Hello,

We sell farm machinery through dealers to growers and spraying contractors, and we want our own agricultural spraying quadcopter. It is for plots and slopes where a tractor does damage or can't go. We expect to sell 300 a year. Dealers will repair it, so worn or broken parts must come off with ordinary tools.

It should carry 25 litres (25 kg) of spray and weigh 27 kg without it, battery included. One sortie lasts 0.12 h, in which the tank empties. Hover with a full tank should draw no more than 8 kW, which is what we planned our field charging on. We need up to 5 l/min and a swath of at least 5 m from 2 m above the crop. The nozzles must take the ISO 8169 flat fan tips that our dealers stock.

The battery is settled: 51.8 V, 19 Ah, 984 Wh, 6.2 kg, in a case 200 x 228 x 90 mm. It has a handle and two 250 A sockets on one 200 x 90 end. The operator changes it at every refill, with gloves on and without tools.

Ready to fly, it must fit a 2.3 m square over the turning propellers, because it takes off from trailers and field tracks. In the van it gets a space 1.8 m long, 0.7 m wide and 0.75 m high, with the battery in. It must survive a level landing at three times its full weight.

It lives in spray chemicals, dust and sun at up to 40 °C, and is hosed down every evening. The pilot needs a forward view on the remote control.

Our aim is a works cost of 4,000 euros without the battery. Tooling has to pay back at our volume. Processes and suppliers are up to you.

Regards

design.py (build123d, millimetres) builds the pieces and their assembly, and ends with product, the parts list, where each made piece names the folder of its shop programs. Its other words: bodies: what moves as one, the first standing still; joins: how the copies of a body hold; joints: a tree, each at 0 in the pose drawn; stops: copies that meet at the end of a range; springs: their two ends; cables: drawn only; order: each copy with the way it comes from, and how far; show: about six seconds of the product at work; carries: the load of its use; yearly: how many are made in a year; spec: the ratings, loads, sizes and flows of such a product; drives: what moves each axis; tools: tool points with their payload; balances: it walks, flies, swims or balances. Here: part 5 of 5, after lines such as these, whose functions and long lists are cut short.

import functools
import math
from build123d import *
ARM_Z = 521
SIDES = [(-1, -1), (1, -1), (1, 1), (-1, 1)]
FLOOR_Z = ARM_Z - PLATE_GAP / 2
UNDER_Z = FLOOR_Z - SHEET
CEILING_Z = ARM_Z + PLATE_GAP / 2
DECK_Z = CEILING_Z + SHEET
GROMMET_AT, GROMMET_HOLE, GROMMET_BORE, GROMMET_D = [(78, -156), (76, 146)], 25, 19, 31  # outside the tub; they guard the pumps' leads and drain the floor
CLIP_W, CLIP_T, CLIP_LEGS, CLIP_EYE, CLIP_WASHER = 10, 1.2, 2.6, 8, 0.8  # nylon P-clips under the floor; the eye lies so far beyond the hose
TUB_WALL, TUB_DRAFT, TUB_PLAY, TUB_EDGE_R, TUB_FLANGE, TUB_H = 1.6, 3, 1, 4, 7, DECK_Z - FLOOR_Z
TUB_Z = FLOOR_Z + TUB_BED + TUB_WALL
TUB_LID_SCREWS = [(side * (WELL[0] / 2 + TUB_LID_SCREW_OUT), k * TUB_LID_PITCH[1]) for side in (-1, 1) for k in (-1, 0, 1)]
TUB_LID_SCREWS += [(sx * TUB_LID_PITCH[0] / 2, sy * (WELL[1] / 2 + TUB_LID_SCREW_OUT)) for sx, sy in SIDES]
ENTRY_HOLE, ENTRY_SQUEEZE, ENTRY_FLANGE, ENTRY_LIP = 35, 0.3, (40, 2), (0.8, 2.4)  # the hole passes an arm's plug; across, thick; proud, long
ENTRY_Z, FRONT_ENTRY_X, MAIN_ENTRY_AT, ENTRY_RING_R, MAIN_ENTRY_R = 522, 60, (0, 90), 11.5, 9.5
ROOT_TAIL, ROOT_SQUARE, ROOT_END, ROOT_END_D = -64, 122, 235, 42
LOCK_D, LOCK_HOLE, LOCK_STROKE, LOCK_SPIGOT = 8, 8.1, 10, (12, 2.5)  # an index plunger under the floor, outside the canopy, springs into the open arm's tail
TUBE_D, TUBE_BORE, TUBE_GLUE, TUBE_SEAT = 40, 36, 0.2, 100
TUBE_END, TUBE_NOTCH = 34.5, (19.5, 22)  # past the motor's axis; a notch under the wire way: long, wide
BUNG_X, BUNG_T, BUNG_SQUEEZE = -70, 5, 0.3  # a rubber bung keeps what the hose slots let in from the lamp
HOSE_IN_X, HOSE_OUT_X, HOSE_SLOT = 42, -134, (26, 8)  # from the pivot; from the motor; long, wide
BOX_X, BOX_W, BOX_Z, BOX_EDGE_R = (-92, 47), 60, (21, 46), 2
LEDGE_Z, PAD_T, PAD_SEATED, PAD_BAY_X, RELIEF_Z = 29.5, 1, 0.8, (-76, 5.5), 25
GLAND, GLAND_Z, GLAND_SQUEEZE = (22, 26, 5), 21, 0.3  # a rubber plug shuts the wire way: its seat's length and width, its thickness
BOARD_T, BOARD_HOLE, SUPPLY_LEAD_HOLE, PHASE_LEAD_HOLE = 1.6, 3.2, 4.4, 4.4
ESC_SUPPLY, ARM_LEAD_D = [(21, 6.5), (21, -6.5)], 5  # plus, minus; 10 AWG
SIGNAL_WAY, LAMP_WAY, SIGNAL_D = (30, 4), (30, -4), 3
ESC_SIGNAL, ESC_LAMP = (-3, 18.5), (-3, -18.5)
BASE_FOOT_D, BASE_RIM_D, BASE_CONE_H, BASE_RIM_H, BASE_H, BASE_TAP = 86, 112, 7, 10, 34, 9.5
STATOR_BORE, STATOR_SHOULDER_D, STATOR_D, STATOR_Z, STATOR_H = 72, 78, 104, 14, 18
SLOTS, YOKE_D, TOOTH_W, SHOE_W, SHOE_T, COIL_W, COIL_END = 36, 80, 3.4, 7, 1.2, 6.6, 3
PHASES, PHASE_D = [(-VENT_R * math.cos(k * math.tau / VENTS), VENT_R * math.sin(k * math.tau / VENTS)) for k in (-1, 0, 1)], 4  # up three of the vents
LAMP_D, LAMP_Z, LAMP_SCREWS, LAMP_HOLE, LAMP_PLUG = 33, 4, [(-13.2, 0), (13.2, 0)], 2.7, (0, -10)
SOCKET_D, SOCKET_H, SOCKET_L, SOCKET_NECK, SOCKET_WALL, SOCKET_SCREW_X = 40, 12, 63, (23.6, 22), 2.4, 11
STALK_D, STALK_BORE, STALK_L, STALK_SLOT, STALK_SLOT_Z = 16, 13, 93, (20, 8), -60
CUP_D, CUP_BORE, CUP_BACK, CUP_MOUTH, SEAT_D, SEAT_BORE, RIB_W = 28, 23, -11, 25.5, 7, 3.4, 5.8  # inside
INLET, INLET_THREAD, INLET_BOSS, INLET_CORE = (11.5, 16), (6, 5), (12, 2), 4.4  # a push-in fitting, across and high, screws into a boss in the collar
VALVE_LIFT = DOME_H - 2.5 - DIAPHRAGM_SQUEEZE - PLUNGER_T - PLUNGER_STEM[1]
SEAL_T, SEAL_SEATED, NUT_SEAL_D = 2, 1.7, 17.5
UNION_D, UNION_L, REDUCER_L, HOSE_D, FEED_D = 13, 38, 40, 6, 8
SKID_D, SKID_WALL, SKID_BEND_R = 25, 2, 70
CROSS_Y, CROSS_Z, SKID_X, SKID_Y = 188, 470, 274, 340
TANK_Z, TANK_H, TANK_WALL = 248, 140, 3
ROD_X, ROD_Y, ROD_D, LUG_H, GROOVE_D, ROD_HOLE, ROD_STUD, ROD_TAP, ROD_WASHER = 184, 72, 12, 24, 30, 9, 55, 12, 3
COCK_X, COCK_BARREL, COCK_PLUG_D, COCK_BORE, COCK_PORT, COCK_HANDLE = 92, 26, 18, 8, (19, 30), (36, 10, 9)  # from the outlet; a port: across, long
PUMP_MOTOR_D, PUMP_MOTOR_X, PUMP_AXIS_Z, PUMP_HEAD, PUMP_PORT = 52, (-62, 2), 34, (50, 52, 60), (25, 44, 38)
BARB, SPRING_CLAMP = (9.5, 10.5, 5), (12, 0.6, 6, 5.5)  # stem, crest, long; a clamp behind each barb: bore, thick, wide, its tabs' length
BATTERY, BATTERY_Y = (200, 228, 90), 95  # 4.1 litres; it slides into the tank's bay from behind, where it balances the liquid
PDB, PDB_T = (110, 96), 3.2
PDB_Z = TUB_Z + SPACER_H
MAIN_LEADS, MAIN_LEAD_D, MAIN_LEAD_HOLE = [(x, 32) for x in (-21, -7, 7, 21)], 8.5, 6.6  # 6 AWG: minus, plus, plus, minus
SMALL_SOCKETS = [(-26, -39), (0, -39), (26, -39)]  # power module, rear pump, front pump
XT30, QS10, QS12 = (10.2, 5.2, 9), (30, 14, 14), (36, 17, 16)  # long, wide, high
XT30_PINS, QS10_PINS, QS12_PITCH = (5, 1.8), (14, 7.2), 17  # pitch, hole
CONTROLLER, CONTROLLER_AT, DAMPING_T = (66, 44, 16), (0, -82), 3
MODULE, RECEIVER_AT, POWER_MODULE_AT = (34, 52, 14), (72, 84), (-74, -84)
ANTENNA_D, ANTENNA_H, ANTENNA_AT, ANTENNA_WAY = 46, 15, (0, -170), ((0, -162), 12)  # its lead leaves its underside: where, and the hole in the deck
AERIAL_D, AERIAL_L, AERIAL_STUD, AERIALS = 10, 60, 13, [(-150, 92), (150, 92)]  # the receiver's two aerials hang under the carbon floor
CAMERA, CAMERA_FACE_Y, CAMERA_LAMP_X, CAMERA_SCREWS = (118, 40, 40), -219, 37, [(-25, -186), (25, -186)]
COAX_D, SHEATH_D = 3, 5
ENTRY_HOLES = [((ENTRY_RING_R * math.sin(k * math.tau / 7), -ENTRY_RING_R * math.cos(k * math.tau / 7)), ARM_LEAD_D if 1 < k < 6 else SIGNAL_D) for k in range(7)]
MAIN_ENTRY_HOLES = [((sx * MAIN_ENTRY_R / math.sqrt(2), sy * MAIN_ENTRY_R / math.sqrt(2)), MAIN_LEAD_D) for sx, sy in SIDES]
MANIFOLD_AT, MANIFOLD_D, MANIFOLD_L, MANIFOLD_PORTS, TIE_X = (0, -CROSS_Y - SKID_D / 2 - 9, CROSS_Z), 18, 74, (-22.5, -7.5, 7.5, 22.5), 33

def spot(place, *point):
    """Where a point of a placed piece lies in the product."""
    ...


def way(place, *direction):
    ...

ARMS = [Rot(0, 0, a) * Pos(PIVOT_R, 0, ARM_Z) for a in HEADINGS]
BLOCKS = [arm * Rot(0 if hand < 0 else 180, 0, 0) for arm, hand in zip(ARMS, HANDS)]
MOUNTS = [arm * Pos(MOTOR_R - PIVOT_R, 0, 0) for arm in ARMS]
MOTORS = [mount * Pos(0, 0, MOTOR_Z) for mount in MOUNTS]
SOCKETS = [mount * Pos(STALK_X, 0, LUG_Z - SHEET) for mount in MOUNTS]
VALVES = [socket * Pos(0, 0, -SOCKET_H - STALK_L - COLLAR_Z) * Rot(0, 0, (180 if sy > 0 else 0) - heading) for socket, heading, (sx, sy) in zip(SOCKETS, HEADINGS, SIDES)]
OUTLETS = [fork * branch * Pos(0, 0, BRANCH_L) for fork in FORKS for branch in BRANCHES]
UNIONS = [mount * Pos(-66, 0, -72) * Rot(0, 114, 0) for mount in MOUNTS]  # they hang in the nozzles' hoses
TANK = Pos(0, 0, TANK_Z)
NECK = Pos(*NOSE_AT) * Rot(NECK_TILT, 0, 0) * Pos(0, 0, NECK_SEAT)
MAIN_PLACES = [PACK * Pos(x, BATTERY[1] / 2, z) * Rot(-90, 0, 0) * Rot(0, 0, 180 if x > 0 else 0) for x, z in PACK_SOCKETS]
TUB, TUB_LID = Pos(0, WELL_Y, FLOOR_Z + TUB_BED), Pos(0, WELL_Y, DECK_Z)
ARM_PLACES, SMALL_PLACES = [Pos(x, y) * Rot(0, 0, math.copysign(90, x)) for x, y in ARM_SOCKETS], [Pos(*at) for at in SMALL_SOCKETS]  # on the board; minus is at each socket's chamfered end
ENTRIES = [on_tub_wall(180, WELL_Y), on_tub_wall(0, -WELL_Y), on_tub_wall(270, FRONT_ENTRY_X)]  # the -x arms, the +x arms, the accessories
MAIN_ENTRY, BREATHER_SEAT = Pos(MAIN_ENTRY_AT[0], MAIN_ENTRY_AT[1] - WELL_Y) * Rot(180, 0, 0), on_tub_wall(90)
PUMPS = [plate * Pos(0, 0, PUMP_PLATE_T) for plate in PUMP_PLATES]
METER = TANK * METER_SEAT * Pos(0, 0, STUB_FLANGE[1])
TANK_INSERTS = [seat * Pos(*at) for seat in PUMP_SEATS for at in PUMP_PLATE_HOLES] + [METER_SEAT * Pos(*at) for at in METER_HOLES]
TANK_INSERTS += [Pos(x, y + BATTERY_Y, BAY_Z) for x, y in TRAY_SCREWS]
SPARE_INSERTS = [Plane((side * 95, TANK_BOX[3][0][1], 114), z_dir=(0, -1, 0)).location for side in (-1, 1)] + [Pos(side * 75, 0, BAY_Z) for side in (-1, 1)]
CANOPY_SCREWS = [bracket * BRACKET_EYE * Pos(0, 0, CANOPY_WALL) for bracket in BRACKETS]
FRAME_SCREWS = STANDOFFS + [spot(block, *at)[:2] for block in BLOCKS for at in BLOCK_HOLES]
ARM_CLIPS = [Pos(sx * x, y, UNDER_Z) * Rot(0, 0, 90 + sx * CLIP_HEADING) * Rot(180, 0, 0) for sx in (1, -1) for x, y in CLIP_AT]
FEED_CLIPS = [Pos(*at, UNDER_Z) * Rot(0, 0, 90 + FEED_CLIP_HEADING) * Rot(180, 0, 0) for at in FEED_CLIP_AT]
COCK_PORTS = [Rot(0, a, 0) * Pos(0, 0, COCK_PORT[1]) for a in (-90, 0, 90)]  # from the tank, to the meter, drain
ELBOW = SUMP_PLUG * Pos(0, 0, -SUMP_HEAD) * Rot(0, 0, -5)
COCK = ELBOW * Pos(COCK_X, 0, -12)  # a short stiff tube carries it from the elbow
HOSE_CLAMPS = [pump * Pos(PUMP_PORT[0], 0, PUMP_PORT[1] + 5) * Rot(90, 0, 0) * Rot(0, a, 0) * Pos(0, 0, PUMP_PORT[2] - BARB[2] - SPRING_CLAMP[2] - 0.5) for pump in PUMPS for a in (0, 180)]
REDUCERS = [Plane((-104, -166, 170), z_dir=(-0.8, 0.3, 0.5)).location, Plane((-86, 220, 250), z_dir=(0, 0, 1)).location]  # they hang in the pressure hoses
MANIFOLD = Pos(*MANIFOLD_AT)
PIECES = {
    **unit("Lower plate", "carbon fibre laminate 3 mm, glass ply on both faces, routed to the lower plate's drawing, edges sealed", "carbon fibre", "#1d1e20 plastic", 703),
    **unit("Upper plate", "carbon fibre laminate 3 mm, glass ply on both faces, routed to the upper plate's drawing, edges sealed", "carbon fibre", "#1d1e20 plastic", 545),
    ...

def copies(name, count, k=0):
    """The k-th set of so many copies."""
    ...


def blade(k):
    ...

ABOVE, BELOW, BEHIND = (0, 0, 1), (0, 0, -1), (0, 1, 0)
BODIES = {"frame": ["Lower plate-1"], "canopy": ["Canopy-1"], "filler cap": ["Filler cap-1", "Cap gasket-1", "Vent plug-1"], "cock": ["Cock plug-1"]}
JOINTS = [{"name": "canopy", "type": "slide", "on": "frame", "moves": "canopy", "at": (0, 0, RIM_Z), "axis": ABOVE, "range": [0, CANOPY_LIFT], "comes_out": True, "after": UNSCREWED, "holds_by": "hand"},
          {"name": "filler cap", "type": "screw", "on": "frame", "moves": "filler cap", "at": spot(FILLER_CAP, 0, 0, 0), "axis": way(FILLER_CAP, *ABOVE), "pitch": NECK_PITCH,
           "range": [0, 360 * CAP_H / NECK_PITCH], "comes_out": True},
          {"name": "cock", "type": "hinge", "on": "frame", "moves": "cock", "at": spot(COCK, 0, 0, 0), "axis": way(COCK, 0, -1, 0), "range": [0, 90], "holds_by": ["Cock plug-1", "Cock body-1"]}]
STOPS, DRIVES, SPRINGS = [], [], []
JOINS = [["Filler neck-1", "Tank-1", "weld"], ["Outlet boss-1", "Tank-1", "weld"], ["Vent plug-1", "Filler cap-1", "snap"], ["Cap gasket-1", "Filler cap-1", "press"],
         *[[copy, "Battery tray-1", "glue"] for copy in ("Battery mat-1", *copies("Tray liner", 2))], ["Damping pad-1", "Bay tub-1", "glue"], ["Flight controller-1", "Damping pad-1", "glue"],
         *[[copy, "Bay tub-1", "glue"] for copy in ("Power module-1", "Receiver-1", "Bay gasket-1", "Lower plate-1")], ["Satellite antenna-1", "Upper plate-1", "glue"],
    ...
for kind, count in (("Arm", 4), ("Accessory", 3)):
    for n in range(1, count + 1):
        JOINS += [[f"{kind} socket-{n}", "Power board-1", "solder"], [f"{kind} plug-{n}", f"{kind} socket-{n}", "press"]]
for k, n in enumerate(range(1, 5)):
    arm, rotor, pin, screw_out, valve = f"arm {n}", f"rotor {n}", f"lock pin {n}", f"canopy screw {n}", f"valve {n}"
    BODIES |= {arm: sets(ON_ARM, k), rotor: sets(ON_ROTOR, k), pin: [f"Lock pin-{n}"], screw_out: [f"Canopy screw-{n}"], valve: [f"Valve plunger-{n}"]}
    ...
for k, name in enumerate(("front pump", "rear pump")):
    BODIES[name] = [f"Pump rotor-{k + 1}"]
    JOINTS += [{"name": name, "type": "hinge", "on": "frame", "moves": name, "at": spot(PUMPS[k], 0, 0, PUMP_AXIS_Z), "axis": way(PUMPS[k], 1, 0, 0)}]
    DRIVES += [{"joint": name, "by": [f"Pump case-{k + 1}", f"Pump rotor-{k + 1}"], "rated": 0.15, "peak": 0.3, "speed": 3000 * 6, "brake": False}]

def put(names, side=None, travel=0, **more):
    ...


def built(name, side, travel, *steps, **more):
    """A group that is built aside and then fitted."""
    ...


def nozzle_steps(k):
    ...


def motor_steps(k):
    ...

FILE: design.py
def arm_steps(k):
    n, out, left, right = k + 1, way(ARMS[k], 1, 0, 0), way(ARMS[k], 0, 1, 0), way(ARMS[k], 0, -1, 0)
    lamp = built(f"lamp {n}", out, 15, put(f"Lamp lens-{n}"), put(f"Lamp board-{n}", way(ARMS[k], -1, 0, 0), 20), put(copies("Lamp screw", 2, k), way(ARMS[k], -1, 0, 0), 25))
    controller = built(f"controller {n}", ABOVE, 20, put(f"Speed controller board-{n}"), put(copies("Phase socket", 3, k), ABOVE, 5))
    drive = built(f"drive {n}", out, 70, put(f"Motor mount-{n}"), put([f"Thermal pad-{n}", f"Wire gland-{n}"], ABOVE, 28), *controller, put(copies("Controller screw", 4, k), ABOVE, 22),
                  put(f"Controller lid-{n}", ABOVE, 10), *motor_steps(k), *lamp, put(f"Lens set screw-{2 * k + 1}", right, 8), put(f"Lens set screw-{2 * k + 2}", left, 8))
    return [*built(f"arm {n}", out, 100, put(f"Arm root-{n}"), put(f"Pivot bush-{2 * k + 1}", ABOVE, 10), put(f"Pivot bush-{2 * k + 2}", BELOW, 10),
                   put(f"Arm tube-{n}", out, TUBE_SEAT + 5), put(f"Tube bung-{n}", out, TUBE_END - BUNG_X + 5), put(copies("Root pin", 2, k), BELOW, 10), put(f"Corner flap-{n}", way(BLOCKS[k], 0, -1, 0), 10),
                   *drive, put(copies("Clamp screw", 3, k), left, 30), put(f"Clamp pin-{2 * k + 1}", right, 10), put(f"Clamp pin-{2 * k + 2}", left, 10), *nozzle_steps(k),
                   aside={f"Lock pin-{n}": (0, 0, -LOCK_STROKE)}),
            put(f"Pivot pin-{n}", ABOVE, 56), put(f"Pivot washer-{n}", BELOW, 10), put(f"Pivot screw, thread lock-{n}", BELOW, 15), put(f"Hose union-{n}", BELOW, 20)]


def tank_steps():
    steps = [put("Tank-1"), *[put([f"Tank fitting-{j + 1}", f"Tank insert-{j + 1}"], way(place, *ABOVE), 12) for j, place in enumerate(TANK_INSERTS + SPARE_INSERTS)],
             put("Filler neck-1", way(NECK, *ABOVE), 10), put("Outlet boss-1", BELOW, 10),
             *built("sump plug", BELOW, 40, put("Sump plug-1"), put("Sump seal-1", ABOVE, 20), put("Outlet screen-1", ABOVE, 10)), put(["Outlet elbow-1", "Elbow collar-1"], BELOW, 15),
             put("Flow meter-1", way(METER, *ABOVE), 10), put(copies("Meter screw", 2), way(METER, *ABOVE), 12), put(copies("Eye sleeve", 4), ABOVE, LUG_H + 5),
             put(copies("Tray spacer", 4), ABOVE, 10), put("Battery tray-1", ABOVE, 50), put(copies("Tray screw", 4), ABOVE, 16), put(["Battery mat-1", *copies("Tray liner", 2)], ABOVE, 20)]
    for k, n in enumerate((1, 2)):
        off = way(PUMPS[k], *ABOVE)
        steps += [put(f"Pump plate-{n}", off, 10), put(copies("Pump plate screw", 4, k), off, 12), put([f"Pump case-{n}", f"Pump valve cover-{n}", f"Pump base cover-{n}", f"Pump rotor-{n}"], off, 10),
                  put(copies("Pump cover screw", 4, k), off, 15), put(f"Pump head screw-{n}", way(PUMPS[k], 1, 0, 0), 8), put(copies("Pump screw", 4, k), off, 70),
                  *[put(f"Hose clamp-{j + 1}", way(HOSE_CLAMPS[j], *ABOVE), 15) for j in (2 * k, 2 * k + 1)]]
    return steps


FRAME_COUNT, FILLING = len(FRAME_SCREWS), way(NECK, *ABOVE)
ORDER = [
    put("Lower plate-1"), put(copies("Lock insert", 8), ABOVE, 10), put(copies("Grommet", 2), BELOW, 10),
    put(copies("Aerial", 2), BELOW, 15), put(copies("Aerial nut", 2), ABOVE, 12),
    *[put([f"Lock body-{n}", f"Lock pin-{n}"], BELOW, 15) for n in range(1, 5)], put(copies("Lock screw, thread lock", 8), BELOW, 45),
    put(copies("Standoff", 8) + copies("Fold block", 4) + copies("Canopy bracket", 4), ABOVE, 20),
    put(["Camera-1", *copies("Camera lamp", 2)], ABOVE, 20),
    put(copies("Frame screw, thread lock", FRAME_COUNT, 1) + copies("Bracket screw", 8) + copies("Camera screw", 2), BELOW, 15),
    put(copies("Clip screw", 6), ABOVE, 16), put(copies("Arm hose clip", 4) + copies("Feed hose clip", 2), BELOW, 15), put(copies("Clip washer", 6), BELOW, 15), put(copies("Clip nut", 6), BELOW, 15),
    put(copies("Skid saddle", 4), BELOW, 10), put(copies("Saddle screw, thread lock", 8), ABOVE, 15),
    *built("landing gear", BELOW, 30, put("Skid-1"), put(copies("Skid joiner", 2), (-1, 0, 0), 40), put("Skid-2", (-1, 0, 0), 40)),
    put(copies("Skid strap", 4), BELOW, 20), put(copies("Strap screw", 8), BELOW, 35),
    put(["Manifold-1", *copies("Manifold inlet collar", 2), *copies("Manifold outlet collar", 4)], (0, -1, 0), 30), put(copies("Cable tie", 2), in_place="tied"),
    *built("upper plate", ABOVE, 20, put("Upper plate-1"), put(copies("Lid insert", len(TUB_LID_SCREWS)), BELOW, 10)), put(copies("Frame screw, thread lock", FRAME_COUNT), ABOVE, 15),
    *built("tub", ABOVE, 60, put("Bay tub-1"), put("Bay gasket-1", ABOVE, 5)), put(copies("Spacer", 4), ABOVE, 60), put(copies("Floor screw", 4), BELOW, 15),
    *[put(name, way(place, *BELOW), 10) for name, place in zip((*copies("Wall gland", 3), "Battery gland-1"), (*ENTRIES, MAIN_ENTRY))], put("Breather-1", way(BREATHER_SEAT, *ABOVE), 10),
    *built("power board", ABOVE, 50, put("Power board-1"), put(copies("Arm socket", 4) + copies("Accessory socket", 3), ABOVE, 10)), put(copies("Power board screw", 4), ABOVE, 10),
    put(["Damping pad-1", "Power module-1", "Receiver-1"], ABOVE, 60), put("Flight controller-1", ABOVE, 60),
    put(copies("Hanger rod", 4), BELOW, 60), put(copies("Hanger screw, thread lock", 4), ABOVE, 15), put(copies("Hanger stud", 4), BELOW, 15),
    *built("tank", BELOW, 150, *tank_steps()), put(copies("Hanger washer", 4), BELOW, 25), put(copies("Hanger nut", 4), BELOW, 25),
    put(copies("Hose reducer", 2), (-1, 0, 0), 30),
    put(["Cock body-1", "Cock plug-1", *copies("Cock collar", 3)], way(COCK, 1, 0, 0), 20), put("Drain plug-1", way(COCK, 1, 0, 0), 20),
    *[step for k in range(4) for step in arm_steps(k)], put(copies("Arm plug", 4) + copies("Accessory plug", 3), ABOVE, 15),
    put("Satellite antenna-1", ABOVE, 10), put("Bay lid-1", ABOVE, 20), put(copies("Bay lid screw", len(TUB_LID_SCREWS)), ABOVE, 10),
    put("Canopy-1", ABOVE, 110), *[put(f"Canopy screw-{k + 1}", way(place, *ABOVE), 10) for k, place in enumerate(CANOPY_SCREWS)],
    put(copies("Pivot sleeve", 8), ABOVE, 15), put(copies("Friction washer", 16)[::2], ABOVE, 15),
    *[step for j in range(8) for step in built(f"blade {j + 1}", ABOVE, 15, put(f"Blade bush-{j + 1}"), put(blade(j), ABOVE, 15))],
    put(copies("Friction washer", 16)[1::2], ABOVE, 15),
    put(copies("Blade spring", 8), ABOVE, 15), put(copies("Hub top plate", 4), ABOVE, 10), put(copies("Hub bolt, thread lock", 8), ABOVE, 35),
    put("Strainer-1", FILLING, 70), *built("filler cap", FILLING, 30, put("Filler cap-1"), put("Cap gasket-1", way(NECK, *BELOW), 25), put("Vent plug-1", FILLING, 10)),
    put(["Battery-1", *copies("Battery socket", 2)], BEHIND, BATTERY[1] + 30), put(copies("Battery strap", 2), in_place="tied"), put(copies("Battery plug", 2), BEHIND, 15)]


def via(body, place, *points):
    """Points of a cable in a piece's coordinates; three more numbers fix its direction there."""
    return [(body, Vector(spot(place, *p[:3])), Vector(way(place, *p[3:])) if p[3:] else None) for p in points]


def on_frame(*points):
    return via("frame", Pos(), *points)


def cable(d, finish, stops):
    through = []
    for k, (body, point, direction) in enumerate(stops):
        legs = [(b[1] - a[1]).normalized() for a, b in zip(stops[max(k - 1, 0):k + 1], stops[max(k, 1):k + 2])]
        through.append([body, [round(v, 2) for v in point], [round(v, 3) for v in (direction or sum(legs, Vector())).normalized()]])
    return {"d": d, "finish": finish, "through": through}


RED, DARK, CLEAR_HOSE = "red rubber", "black rubber", "clear"
PLUG_TOP, SMALL_TOP = (PDB_Z + PDB_T + 1.6 * plug[2] for plug in (QS10, XT30))
ESC_TOP, PORT_Z = LEDGE_Z + BOARD_T, PUMP_PORT[1] + 5


def through_arm(k, y, z):
    """From the tail of an arm, past its pivot."""
    return via(f"arm {k + 1}", ARMS[k], (ROOT_TAIL - 14, y, z, 1, 0, 0), (HOSE_IN_X, y, z, 1, 0, 0))


def through_clip(clip, d, sense):
    return via("frame", clip, *[(0, sense * y, d / 2 + CLIP_T, 0, sense, 0) for y in (-CLIP_W / 2, CLIP_W / 2)])


def up_gland(at, radius):
    """Through the tube's bung, and up through the gland."""
    level = [(x, at[1], GLAND_Z - 4 - radius, 1, 0, 0) for x in (BUNG_X - 5, at[0] - radius)]
    return [*level, (*at, GLAND_Z - 4, *ABOVE), (*at, LEDGE_Z, *ABOVE)]


def out_of_tub(entry, at):
    return via("frame", TUB * entry, *[(*at, z, *ABOVE) for z in (-TUB_WALL - ENTRY_FLANGE[1] - 1, ENTRY_LIP[1] + 1)])


def through_wall(k, hole):
    return out_of_tub(ENTRIES[k], ENTRY_HOLES[hole][0])


def arm_cables(k):
    """The leads leave the tub, cross the floor to a point that is as far from the arm's tail when it is folded as when it is open, and bow from there."""
    (sx, sy), arm, mount, runs = SIDES[k], f"arm {k + 1}", MOUNTS[k], []
    for pad, side, finish in zip(ESC_SUPPLY, (1, -1), (RED, DARK)):
        (x, lane, _), inner = spot(ARM_PLACES[k], side * QS10_PINS[0] / 2, 0), side * sx * sy < 0
        bay = on_frame((x, lane, PLUG_TOP, *ABOVE), (x + sx * 16, lane, PLUG_TOP + 16, sx, 0, -0.1)) + through_wall(sx > 0, sx * sy * (3 if inner else 2))
        bay += on_frame((sx * (136 if inner else 126), sy * 52, ARM_Z + 5, 0, sy, 0))
        runs += [cable(ARM_LEAD_D, finish, bay + through_arm(k, 11 * side, 3) + via(arm, mount, *up_gland(pad, 20), (*pad, ESC_TOP, *ABOVE)))]
    start = on_frame((sx * FC_X, FC_Y + 14 + 2 * sy, FC_Z + 4, sx, 0, 0), (sx * (69 - 3 * sy), -46, ARM_Z - 3), (sx * (77 - sy), 9 * sy - 15, ARM_Z - 5))
    runs += [cable(SIGNAL_D, "grey rubber", start + through_wall(sx > 0, sx * sy) + on_frame((sx * 130, sy * 52, ARM_Z - 5, 0, sy, 0)) + through_arm(k, 11, -5)
                   + via(arm, mount, *up_gland(SIGNAL_WAY, 27), (SIGNAL_WAY[0] - 11, 9, ESC_TOP + 9, -1, 0.4, 0), (*ESC_SIGNAL, ESC_TOP + 5)))]
    runs += [cable(SIGNAL_D, DARK, via(arm, mount, (*ESC_LAMP, ESC_TOP + 5), (LAMP_WAY[0] - 11, -9, ESC_TOP + 9, 1, 0.4, 0), (*LAMP_WAY, LEDGE_Z, *BELOW), (*LAMP_WAY, 6, *BELOW),
             (BOX_X[1] - 2, *LAMP_PLUG, 1, 0, 0), (BOX_X[1] + LAMP_Z, *LAMP_PLUG, 1, 0, 0)))]
    runs += [cable(PHASE_D, "copper", via(arm, MOTORS[k], (*at, BASE_RIM_H - 5, *ABOVE), (*at, STATOR_Z - COIL_END, *ABOVE))) for at in PHASES]
    port = MANIFOLD_PORTS[(0, 3, 2, 1)[k]]
    hose = via("frame", MANIFOLD, (port, 0, -8, *BELOW), (port, 0, -20, *BELOW))
    if sy < 0:
        hose += on_frame((sx * 52, -228, 430), (sx * 96, -234, 448), (sx * 138, -226, 476), (sx * 174, -204, 482, sx, 0, 0))
    else:
        hose += on_frame((port, -186, 424, 0, 1, 0), (sx * 32, -135, 474)) + [stop for clip in ARM_CLIPS[1 - sx:3 - sx] for stop in through_clip(clip, HOSE_D, sx)]
        hose += on_frame((sx * 119, 140, UNDER_Z - 6), (sx * 134, 184, UNDER_Z - 7), (sx * 174, 204, 482, sx, 0, 0))
    hose += via(arm, ARMS[k], (HOSE_IN_X - 18, 0, -33), (HOSE_IN_X, 0, -20, 3, 0, 2), (HOSE_IN_X + 40, 0, -11, 1, 0, 0))
    hose += via(arm, mount, (HOSE_OUT_X - 40, 0, -9, 1, 0, 0), (HOSE_OUT_X, 0, -19, 3, 0, -2), (HOSE_OUT_X + 24, 0, -45))
    hose += via(arm, UNIONS[k], *[(0, 0, z, *ABOVE) for z in (-UNION_L / 2 - 4, 0, UNION_L / 2 + 4)])
    hose += via(arm, SOCKETS[k], (-STALK_D / 2, 0, STALK_SLOT_Z - SOCKET_H, 1, 0, -1.1), *[(0, 0, INLET_BOSS[1] + z - SOCKET_H - STALK_L, *BELOW) for z in (INLET[1], 2)])
    return runs + [cable(HOSE_D, CLEAR_HOSE, hose)]


def from_plug(k, *points):
    return on_frame((SMALL_SOCKETS[k][0], SMALL_SOCKETS[k][1], SMALL_TOP, *ABOVE), *points)


def grommet_way(k, dx, dy):
    return on_frame(*[(GROMMET_AT[k][0] + dx, GROMMET_AT[k][1] + dy, z, *BELOW) for z in (FLOOR_Z + 4, UNDER_Z - 4)])


def over_barb(k, side, sense):
    return via("frame", PUMPS[k], *[(PUMP_PORT[0], y, PORT_Z, 0, sense, 0) for y in sorted((side * BARB_Y, side * PUMP_PORT[2]), reverse=sense < 0)])


def battery_lead(x, y):
    """From the power board through the floor, over the pack and round into its plug."""
    plus = abs(x) < MAIN_ENTRY_R
    hole = next(at for at, _ in MAIN_ENTRY_HOLES if at[0] * x > 0 and (at[1] > 0) == plus)
    lane, drop, _ = spot(TUB * MAIN_ENTRY, *hole)
    px, py, pz = spot(MAIN_PLACES[x > 0], QS12_PITCH / 2 * (1 if plus else -1), 0, 1.6 * QS12[2])
    bend, bow, rise = 3.2 * MAIN_LEAD_D, math.hypot(lane - x, drop - y) / 2, PDB_Z + 10
    return cable(MAIN_LEAD_D, RED if plus else DARK, on_frame(
        (x, y, PDB_Z + PDB_T, *ABOVE), (x, y, rise, *ABOVE), ((x + lane) / 2, (y + drop) / 2, rise + bow, lane - x, drop - y, 0), (lane, drop, rise, *BELOW)) + out_of_tub(MAIN_ENTRY, hole)
        + on_frame((x, drop + 42, OVER_PACK_Z, x - lane, 60, 0), (x, CROSS_Y + 8, OVER_PACK_Z, 0, 1, 0),
                   (px, py + 40, pz + 2 * bend, 0, 1, 0), (px, py + 40 + bend, pz + bend, *BELOW), (px, py + 40, pz, 0, -1, 0), (px, py, pz, 0, -1, 0)))


FC_X, FC_Y, FC_Z, MODULE_Z = CONTROLLER[0] / 2, CONTROLLER_AT[1], TUB_Z + 12, TUB_Z + 6
SUPPLY, RADIO = (Pos(*at, MODULE_Z) for at in (POWER_MODULE_AT, RECEIVER_AT))
MODULE_X, MODULE_Y, OVER_PACK_Z = MODULE[0] / 2, MODULE[1] / 2, CROSS_Z - (SKID_D + MAIN_LEAD_D) / 2 - 1
METER_SLEEVE = [(38, -194, 438), (58, -220, 400), (90, -228, 310), (100, -244, 204)]
SLEEVE_END, BARB_Y = (48, -205, 446), PUMP_PORT[2] - BARB[2] - SPRING_CLAMP[2] - 1.5
# Supply rails
# 51.8 V (58.8 V full), 150 A in hover and 380 A in bursts: battery (475 A) with its fuse and protection > two QS12 plugs side by side, 250 A and a pair of 6 AWG leads each
#   > power board; the plugs are outside, at the tail, and pulling them by hand isolates the aircraft
#   > four QS10 plugs of 180 A, 10 AWG silicone, 37 A in hover and 94 A in bursts each > speed controllers, which measure their current and their bridge's temperature
#     > three bullet plugs of 130 A to each stator, 58 A in hover and 107 A at most; no brake or encoder, the rotors are sensed by back-EMF
#   > two XT30 plugs, 1.2 A each > pumps, whose controllers are built in; below the floor the front pump's leads share a sleeve, and the flow meter's has another
#   > one XT30 plug > power module
# 12 V, 0.08 A from each speed controller > resettable fuse of 0.16 A and 22 ohms > its arm lamp
# 12 V, 3 A from the power module > receiver with a coaxial lead to each aerial, camera and its lamps
# 5 V, 5 A from the power module > flight controller > satellite antenna, flow meter, and a signal lead to each pump and to each speed controller's optocouplers; it disarms the drives by radio
# Spray: tank > 100 mesh screen > elbow > cock > flow meter > two pumps > manifold > four valves. The 12 mm hose is 12 x 9 polyurethane; it goes on over a pump's barb warm, and is clamped behind it
# A hose that runs through a union or reducer is two lengths pushed into it
CABLES = [
    *[run for k in range(4) for run in arm_cables(k)],
    *[battery_lead(*at) for at in MAIN_LEADS],
    cable(4, RED, from_plug(0, (-32, -60, 548, -0.25, -1, 0), (-41, -84, 524, *BELOW)) + via("frame", SUPPLY, (MODULE_X, -2, 0, -1, 0, 0))),
    *[cable(COAX_D, DARK, via("frame", RADIO, start) + on_frame(*route) + through_wall(x > 0, 0)
            + on_frame((0.9 * x, 24, FLOOR_Z + 9), (x, y - 30, FLOOR_Z + 19, 0, 1, 0.2), (x, y - 12, FLOOR_Z + 22, 0, 1, 0), (x, y, UNDER_Z + AERIAL_STUD, *BELOW)))
      for (x, y), start, route in zip(AERIALS, [(-MODULE_X, 20, 0, -1, 0, 0), (6, -MODULE_Y, 0, 0, -1, 0)], [[(0, 111, 504, -1, 0, 0), (-60, 92, 503), (-76, 24, 507)], [(77, 22, 507)]])],
    cable(3, DARK, via("frame", SUPPLY, (MODULE_X, -16, 0, 1, 0, 0)) + on_frame((-FC_X, FC_Y - 16, FC_Z - 3, 1, 0, 0))),
    cable(3, DARK, via("frame", SUPPLY, (0, MODULE_Y, 0, 0, 1, 0)) + on_frame((-72, 10, 501), (-52, 58, 501), (0, 62, 501)) + via("frame", RADIO, (-MODULE_X, -14, 0, 1, 0, 0))),
    cable(3, "grey rubber", via("frame", RADIO, (-10, -MODULE_Y, 0, 0, -1, 0)) + on_frame((61, 0, 501), (57, -56, 502), (FC_X, FC_Y + 5, FC_Z - 4, -1, 0, 0))),
    cable(SHEATH_D, DARK, via("frame", RADIO, (-2, -MODULE_Y, 0, 0, -1, 0)) + on_frame((72, 0, 502), (76, -46, 505), (60, -84, 522)) + through_wall(2, 5)
          + on_frame((38, -152, 515), (28, CAMERA_FACE_Y + CAMERA[2], 510, 0, -1, 0))),
    cable(SHEATH_D, DARK, on_frame((16, FC_Y + 10, TUB_Z + DAMPING_T + CONTROLLER[2], *ABOVE), (34, -86, 538, 1, -0.8, 0)) + through_wall(2, 4)
          + on_frame((42, -148, 527), (17, -160, 524, -1, -0.2, 0), (*ANTENNA_WAY[0], CEILING_Z - 2, *ABOVE), (*ANTENNA_WAY[0], DECK_Z, *ABOVE))),
    cable(SHEATH_D, DARK, from_plug(1, (12, -54, 550, 1, -1, 0), (50, -82, 545)) + through_wall(2, 3)
          + on_frame((86, -146, 531, 1, 0, -0.2), (109, -120, 514, 0, 1, -0.5), (110, -60, 500.5, 0, 1, 0), (110, 60, 500.5, 0, 1, 0), (108, 116, 514), (92, 141, 521, -1, 0.5, 0))
          + grommet_way(1, -3, 0) + on_frame((112, 150, 458), (134, 190, 400), (124, 222, 300), (66, 226, 250))
          + via("frame", PUMPS[1], (PUMP_MOTOR_X[1] + PUMP_HEAD[0] + 14, 6, 20), (PUMP_MOTOR_X[1] + PUMP_HEAD[0] - 4, 0, 20, -1, 0, 0))),
    cable(SHEATH_D, DARK, from_plug(2, (40, -51, 548, 1, -0.8, 0), (68, -84, 535)) + through_wall(2, 2) + grommet_way(0, 2, 1) + on_frame((64, -174, 458), SLEEVE_END)),
    cable(SIGNAL_D, "grey rubber", on_frame((FC_X, FC_Y - 11, FC_Z, 1, 0, 0)) + through_wall(2, 0) + on_frame((68, -143, 513, 0.6, -1, 0)) + grommet_way(0, -3, 3) + on_frame((60, -170, 457), SLEEVE_END)),
    cable(SIGNAL_D, "grey rubber", on_frame((FC_X, FC_Y - 5, FC_Z + 4, 1, 0, 0)) + through_wall(2, 1)
          + on_frame((88, -140, 510, 1, 0, -0.3), (114, -116, 501, 0, 1, 0), (115, 60, 499.5, 0, 1, 0), (113, 122, 508), (92, 149, 515, -1, 0.3, 0))
          + grommet_way(1, 1, 4) + on_frame((112, 156, 458), (131, 195, 400), (120, 225, 300), (62, 229, 251))
          + via("frame", PUMPS[1], (PUMP_MOTOR_X[1] + PUMP_HEAD[0] + 14, 1, 20), (PUMP_MOTOR_X[1] + PUMP_HEAD[0] - 4, -5, 20, -1, 0, 0))),
    cable(3, DARK, on_frame((FC_X, FC_Y - 17, FC_Z + 4, 1, 0, 0)) + through_wall(2, 6) + on_frame((60, -148, 515)) + grommet_way(0, -4, -3) + on_frame((56, -166, 462), *METER_SLEEVE[:2])
          + on_frame((104, -217, 350), (150, -202, 310), (208, -122, 268), (204, -44, 226)) + via("frame", METER, (10, 0, 28, -0.3, 0, -1))),
    cable(13, DARK, on_frame(SLEEVE_END, (76, -228, 405), (86, -246, 310), (92, -266, 196))),
    cable(6, DARK, on_frame((86, -246, 310), (66, -262, 272), (28, -256, 242), (4, -226, 212))
          + via("frame", PUMPS[0], (PUMP_MOTOR_X[1] + PUMP_HEAD[0] - 4, 0, 14, -1, 0, 0))),
    cable(13, DARK, on_frame(*METER_SLEEVE)),
    cable(12, CLEAR_HOSE, via("frame", ELBOW, (8, 0, -12, 1, 0, 0)) + via("frame", COCK, (-COCK_PORT[1], 0, 0, 1, 0, 0), (-COCK_BARREL / 2, 0, 0, 1, 0, 0))),
    cable(12, CLEAR_HOSE, via("frame", COCK, *[(0, 0, z, *ABOVE) for z in (COCK_BARREL / 2, COCK_PORT[1] + 4)]) + via("frame", METER, (-36, 0, 17, 1, 0, 0), (-14, 0, 17, 1, 0, 0))),
    cable(12, CLEAR_HOSE, via("frame", METER, (26, 6, 17, 0, 1, 0), (26, 24, 17, 0, 1, 0)) + on_frame((176, -130, 215), (150, -215, 236), (118, -246, 205), (88, -212, 164))
          + over_barb(0, -1, 1)),
    cable(12, CLEAR_HOSE, via("frame", METER, (26, -6, 17, 0, -1, 0), (26, -24, 17, 0, -1, 0)) + on_frame((140, 120, 195), (100, 196, 187))
          + over_barb(1, 1, -1)),
    *[cable(12, CLEAR_HOSE, over_barb(k, side, side) + via("frame", REDUCERS[k], (0, 0, -24, *ABOVE), (0, 0, -8, *ABOVE))) for k, side in enumerate((1, -1))],
    cable(FEED_D, CLEAR_HOSE, via("frame", REDUCERS[0], (0, 0, -8, *ABOVE), (0, 0, 0, *ABOVE), (0, 0, 24, *ABOVE)) + on_frame((-160, -150, 214), (-186, -190, 270), (-168, -212, 390), (-122, -221, 462), (-78, -215, 474))
          + via("frame", MANIFOLD, (-MANIFOLD_L / 2 - 4, 0, 0, 1, 0, 0), (-20, 0, 0, 1, 0, 0))),
    cable(FEED_D, CLEAR_HOSE, via("frame", REDUCERS[1], (0, 0, -8, *ABOVE), (0, 0, 0, *ABOVE), (0, 0, 24, *ABOVE)) + on_frame((-122, 220, 330), (-128, 180, 410), (-112, 152, 456), (-70, 120, 474))
          + through_clip(FEED_CLIPS[0], FEED_D, 1) + on_frame((58, -40, 476)) + through_clip(FEED_CLIPS[1], FEED_D, 1) + on_frame((116, -150, 456), (124, -206, 444), (82, -218, 466))
          + via("frame", MANIFOLD, (MANIFOLD_L / 2 + 4, 0, 0, -1, 0, 0), (20, 0, 0, -1, 0, 0)))]

TURNS = {**{f"rotor {n}": 1800 for n in range(1, 5)}, "front pump": 1800, "rear pump": 1800}
product = {
    "name": "Agricultural spraying quadcopter drone", "yearly": 300, "pieces": PIECES, "bodies": BODIES, "joins": JOINS, "joints": JOINTS, "stops": STOPS, "springs": SPRINGS,
    "drives": DRIVES, "tools": [{"on": "Tank-1", "at": (0, 0, TANK_Z), "payload_kg": 25}], "balances": True, "cables": CABLES, "order": ORDER,
    "carries": [{"on": ["Tank-1"], "newtons": 250}],
    "show": [{"light": True, "seconds": 0.5}, {"move": {name: 360 for name in TURNS if "rotor" in name}, "seconds": 1.5},
             {"move": {f"valve {n}": VALVE_LIFT for n in range(1, 5)} | {name: 720 for name in TURNS}, "seconds": 1, "steady": True}, {"move": TURNS, "seconds": 3, "steady": True}],
    "spec": {"grams": 27000, "volts": 51.8, "watts": 8000, "run_hours": 0.12,
             "flows": [{"of": "water", "bar": 0.05, "in": spot(TANK * NECK, 0, 0, 0), "out": spot(ELBOW, 20, 0, -12), "bore": 8},
                       {"of": "water", "bar": 0.05, "in": spot(COCK * COCK_PORTS[0], 0, 0, -8), "out": spot(COCK * COCK_PORTS[1], 0, 0, -8), "open": {"cock": 0}, "shut": {"cock": 90}, "bore": 7},
                       *[{"of": "water", "bar": 3, "in": spot(VALVES[0], 0, CUP_MOUTH - 3, 0), "out": spot(outlet, 0, 0, SEAL_SEATED + 3), "bore": 2.5} for outlet in OUTLETS[:2]]],
             "loads": [{"on": f"Motor base-{n}", "newtons": 235, "way": ABOVE} for n in range(1, 5)]}}
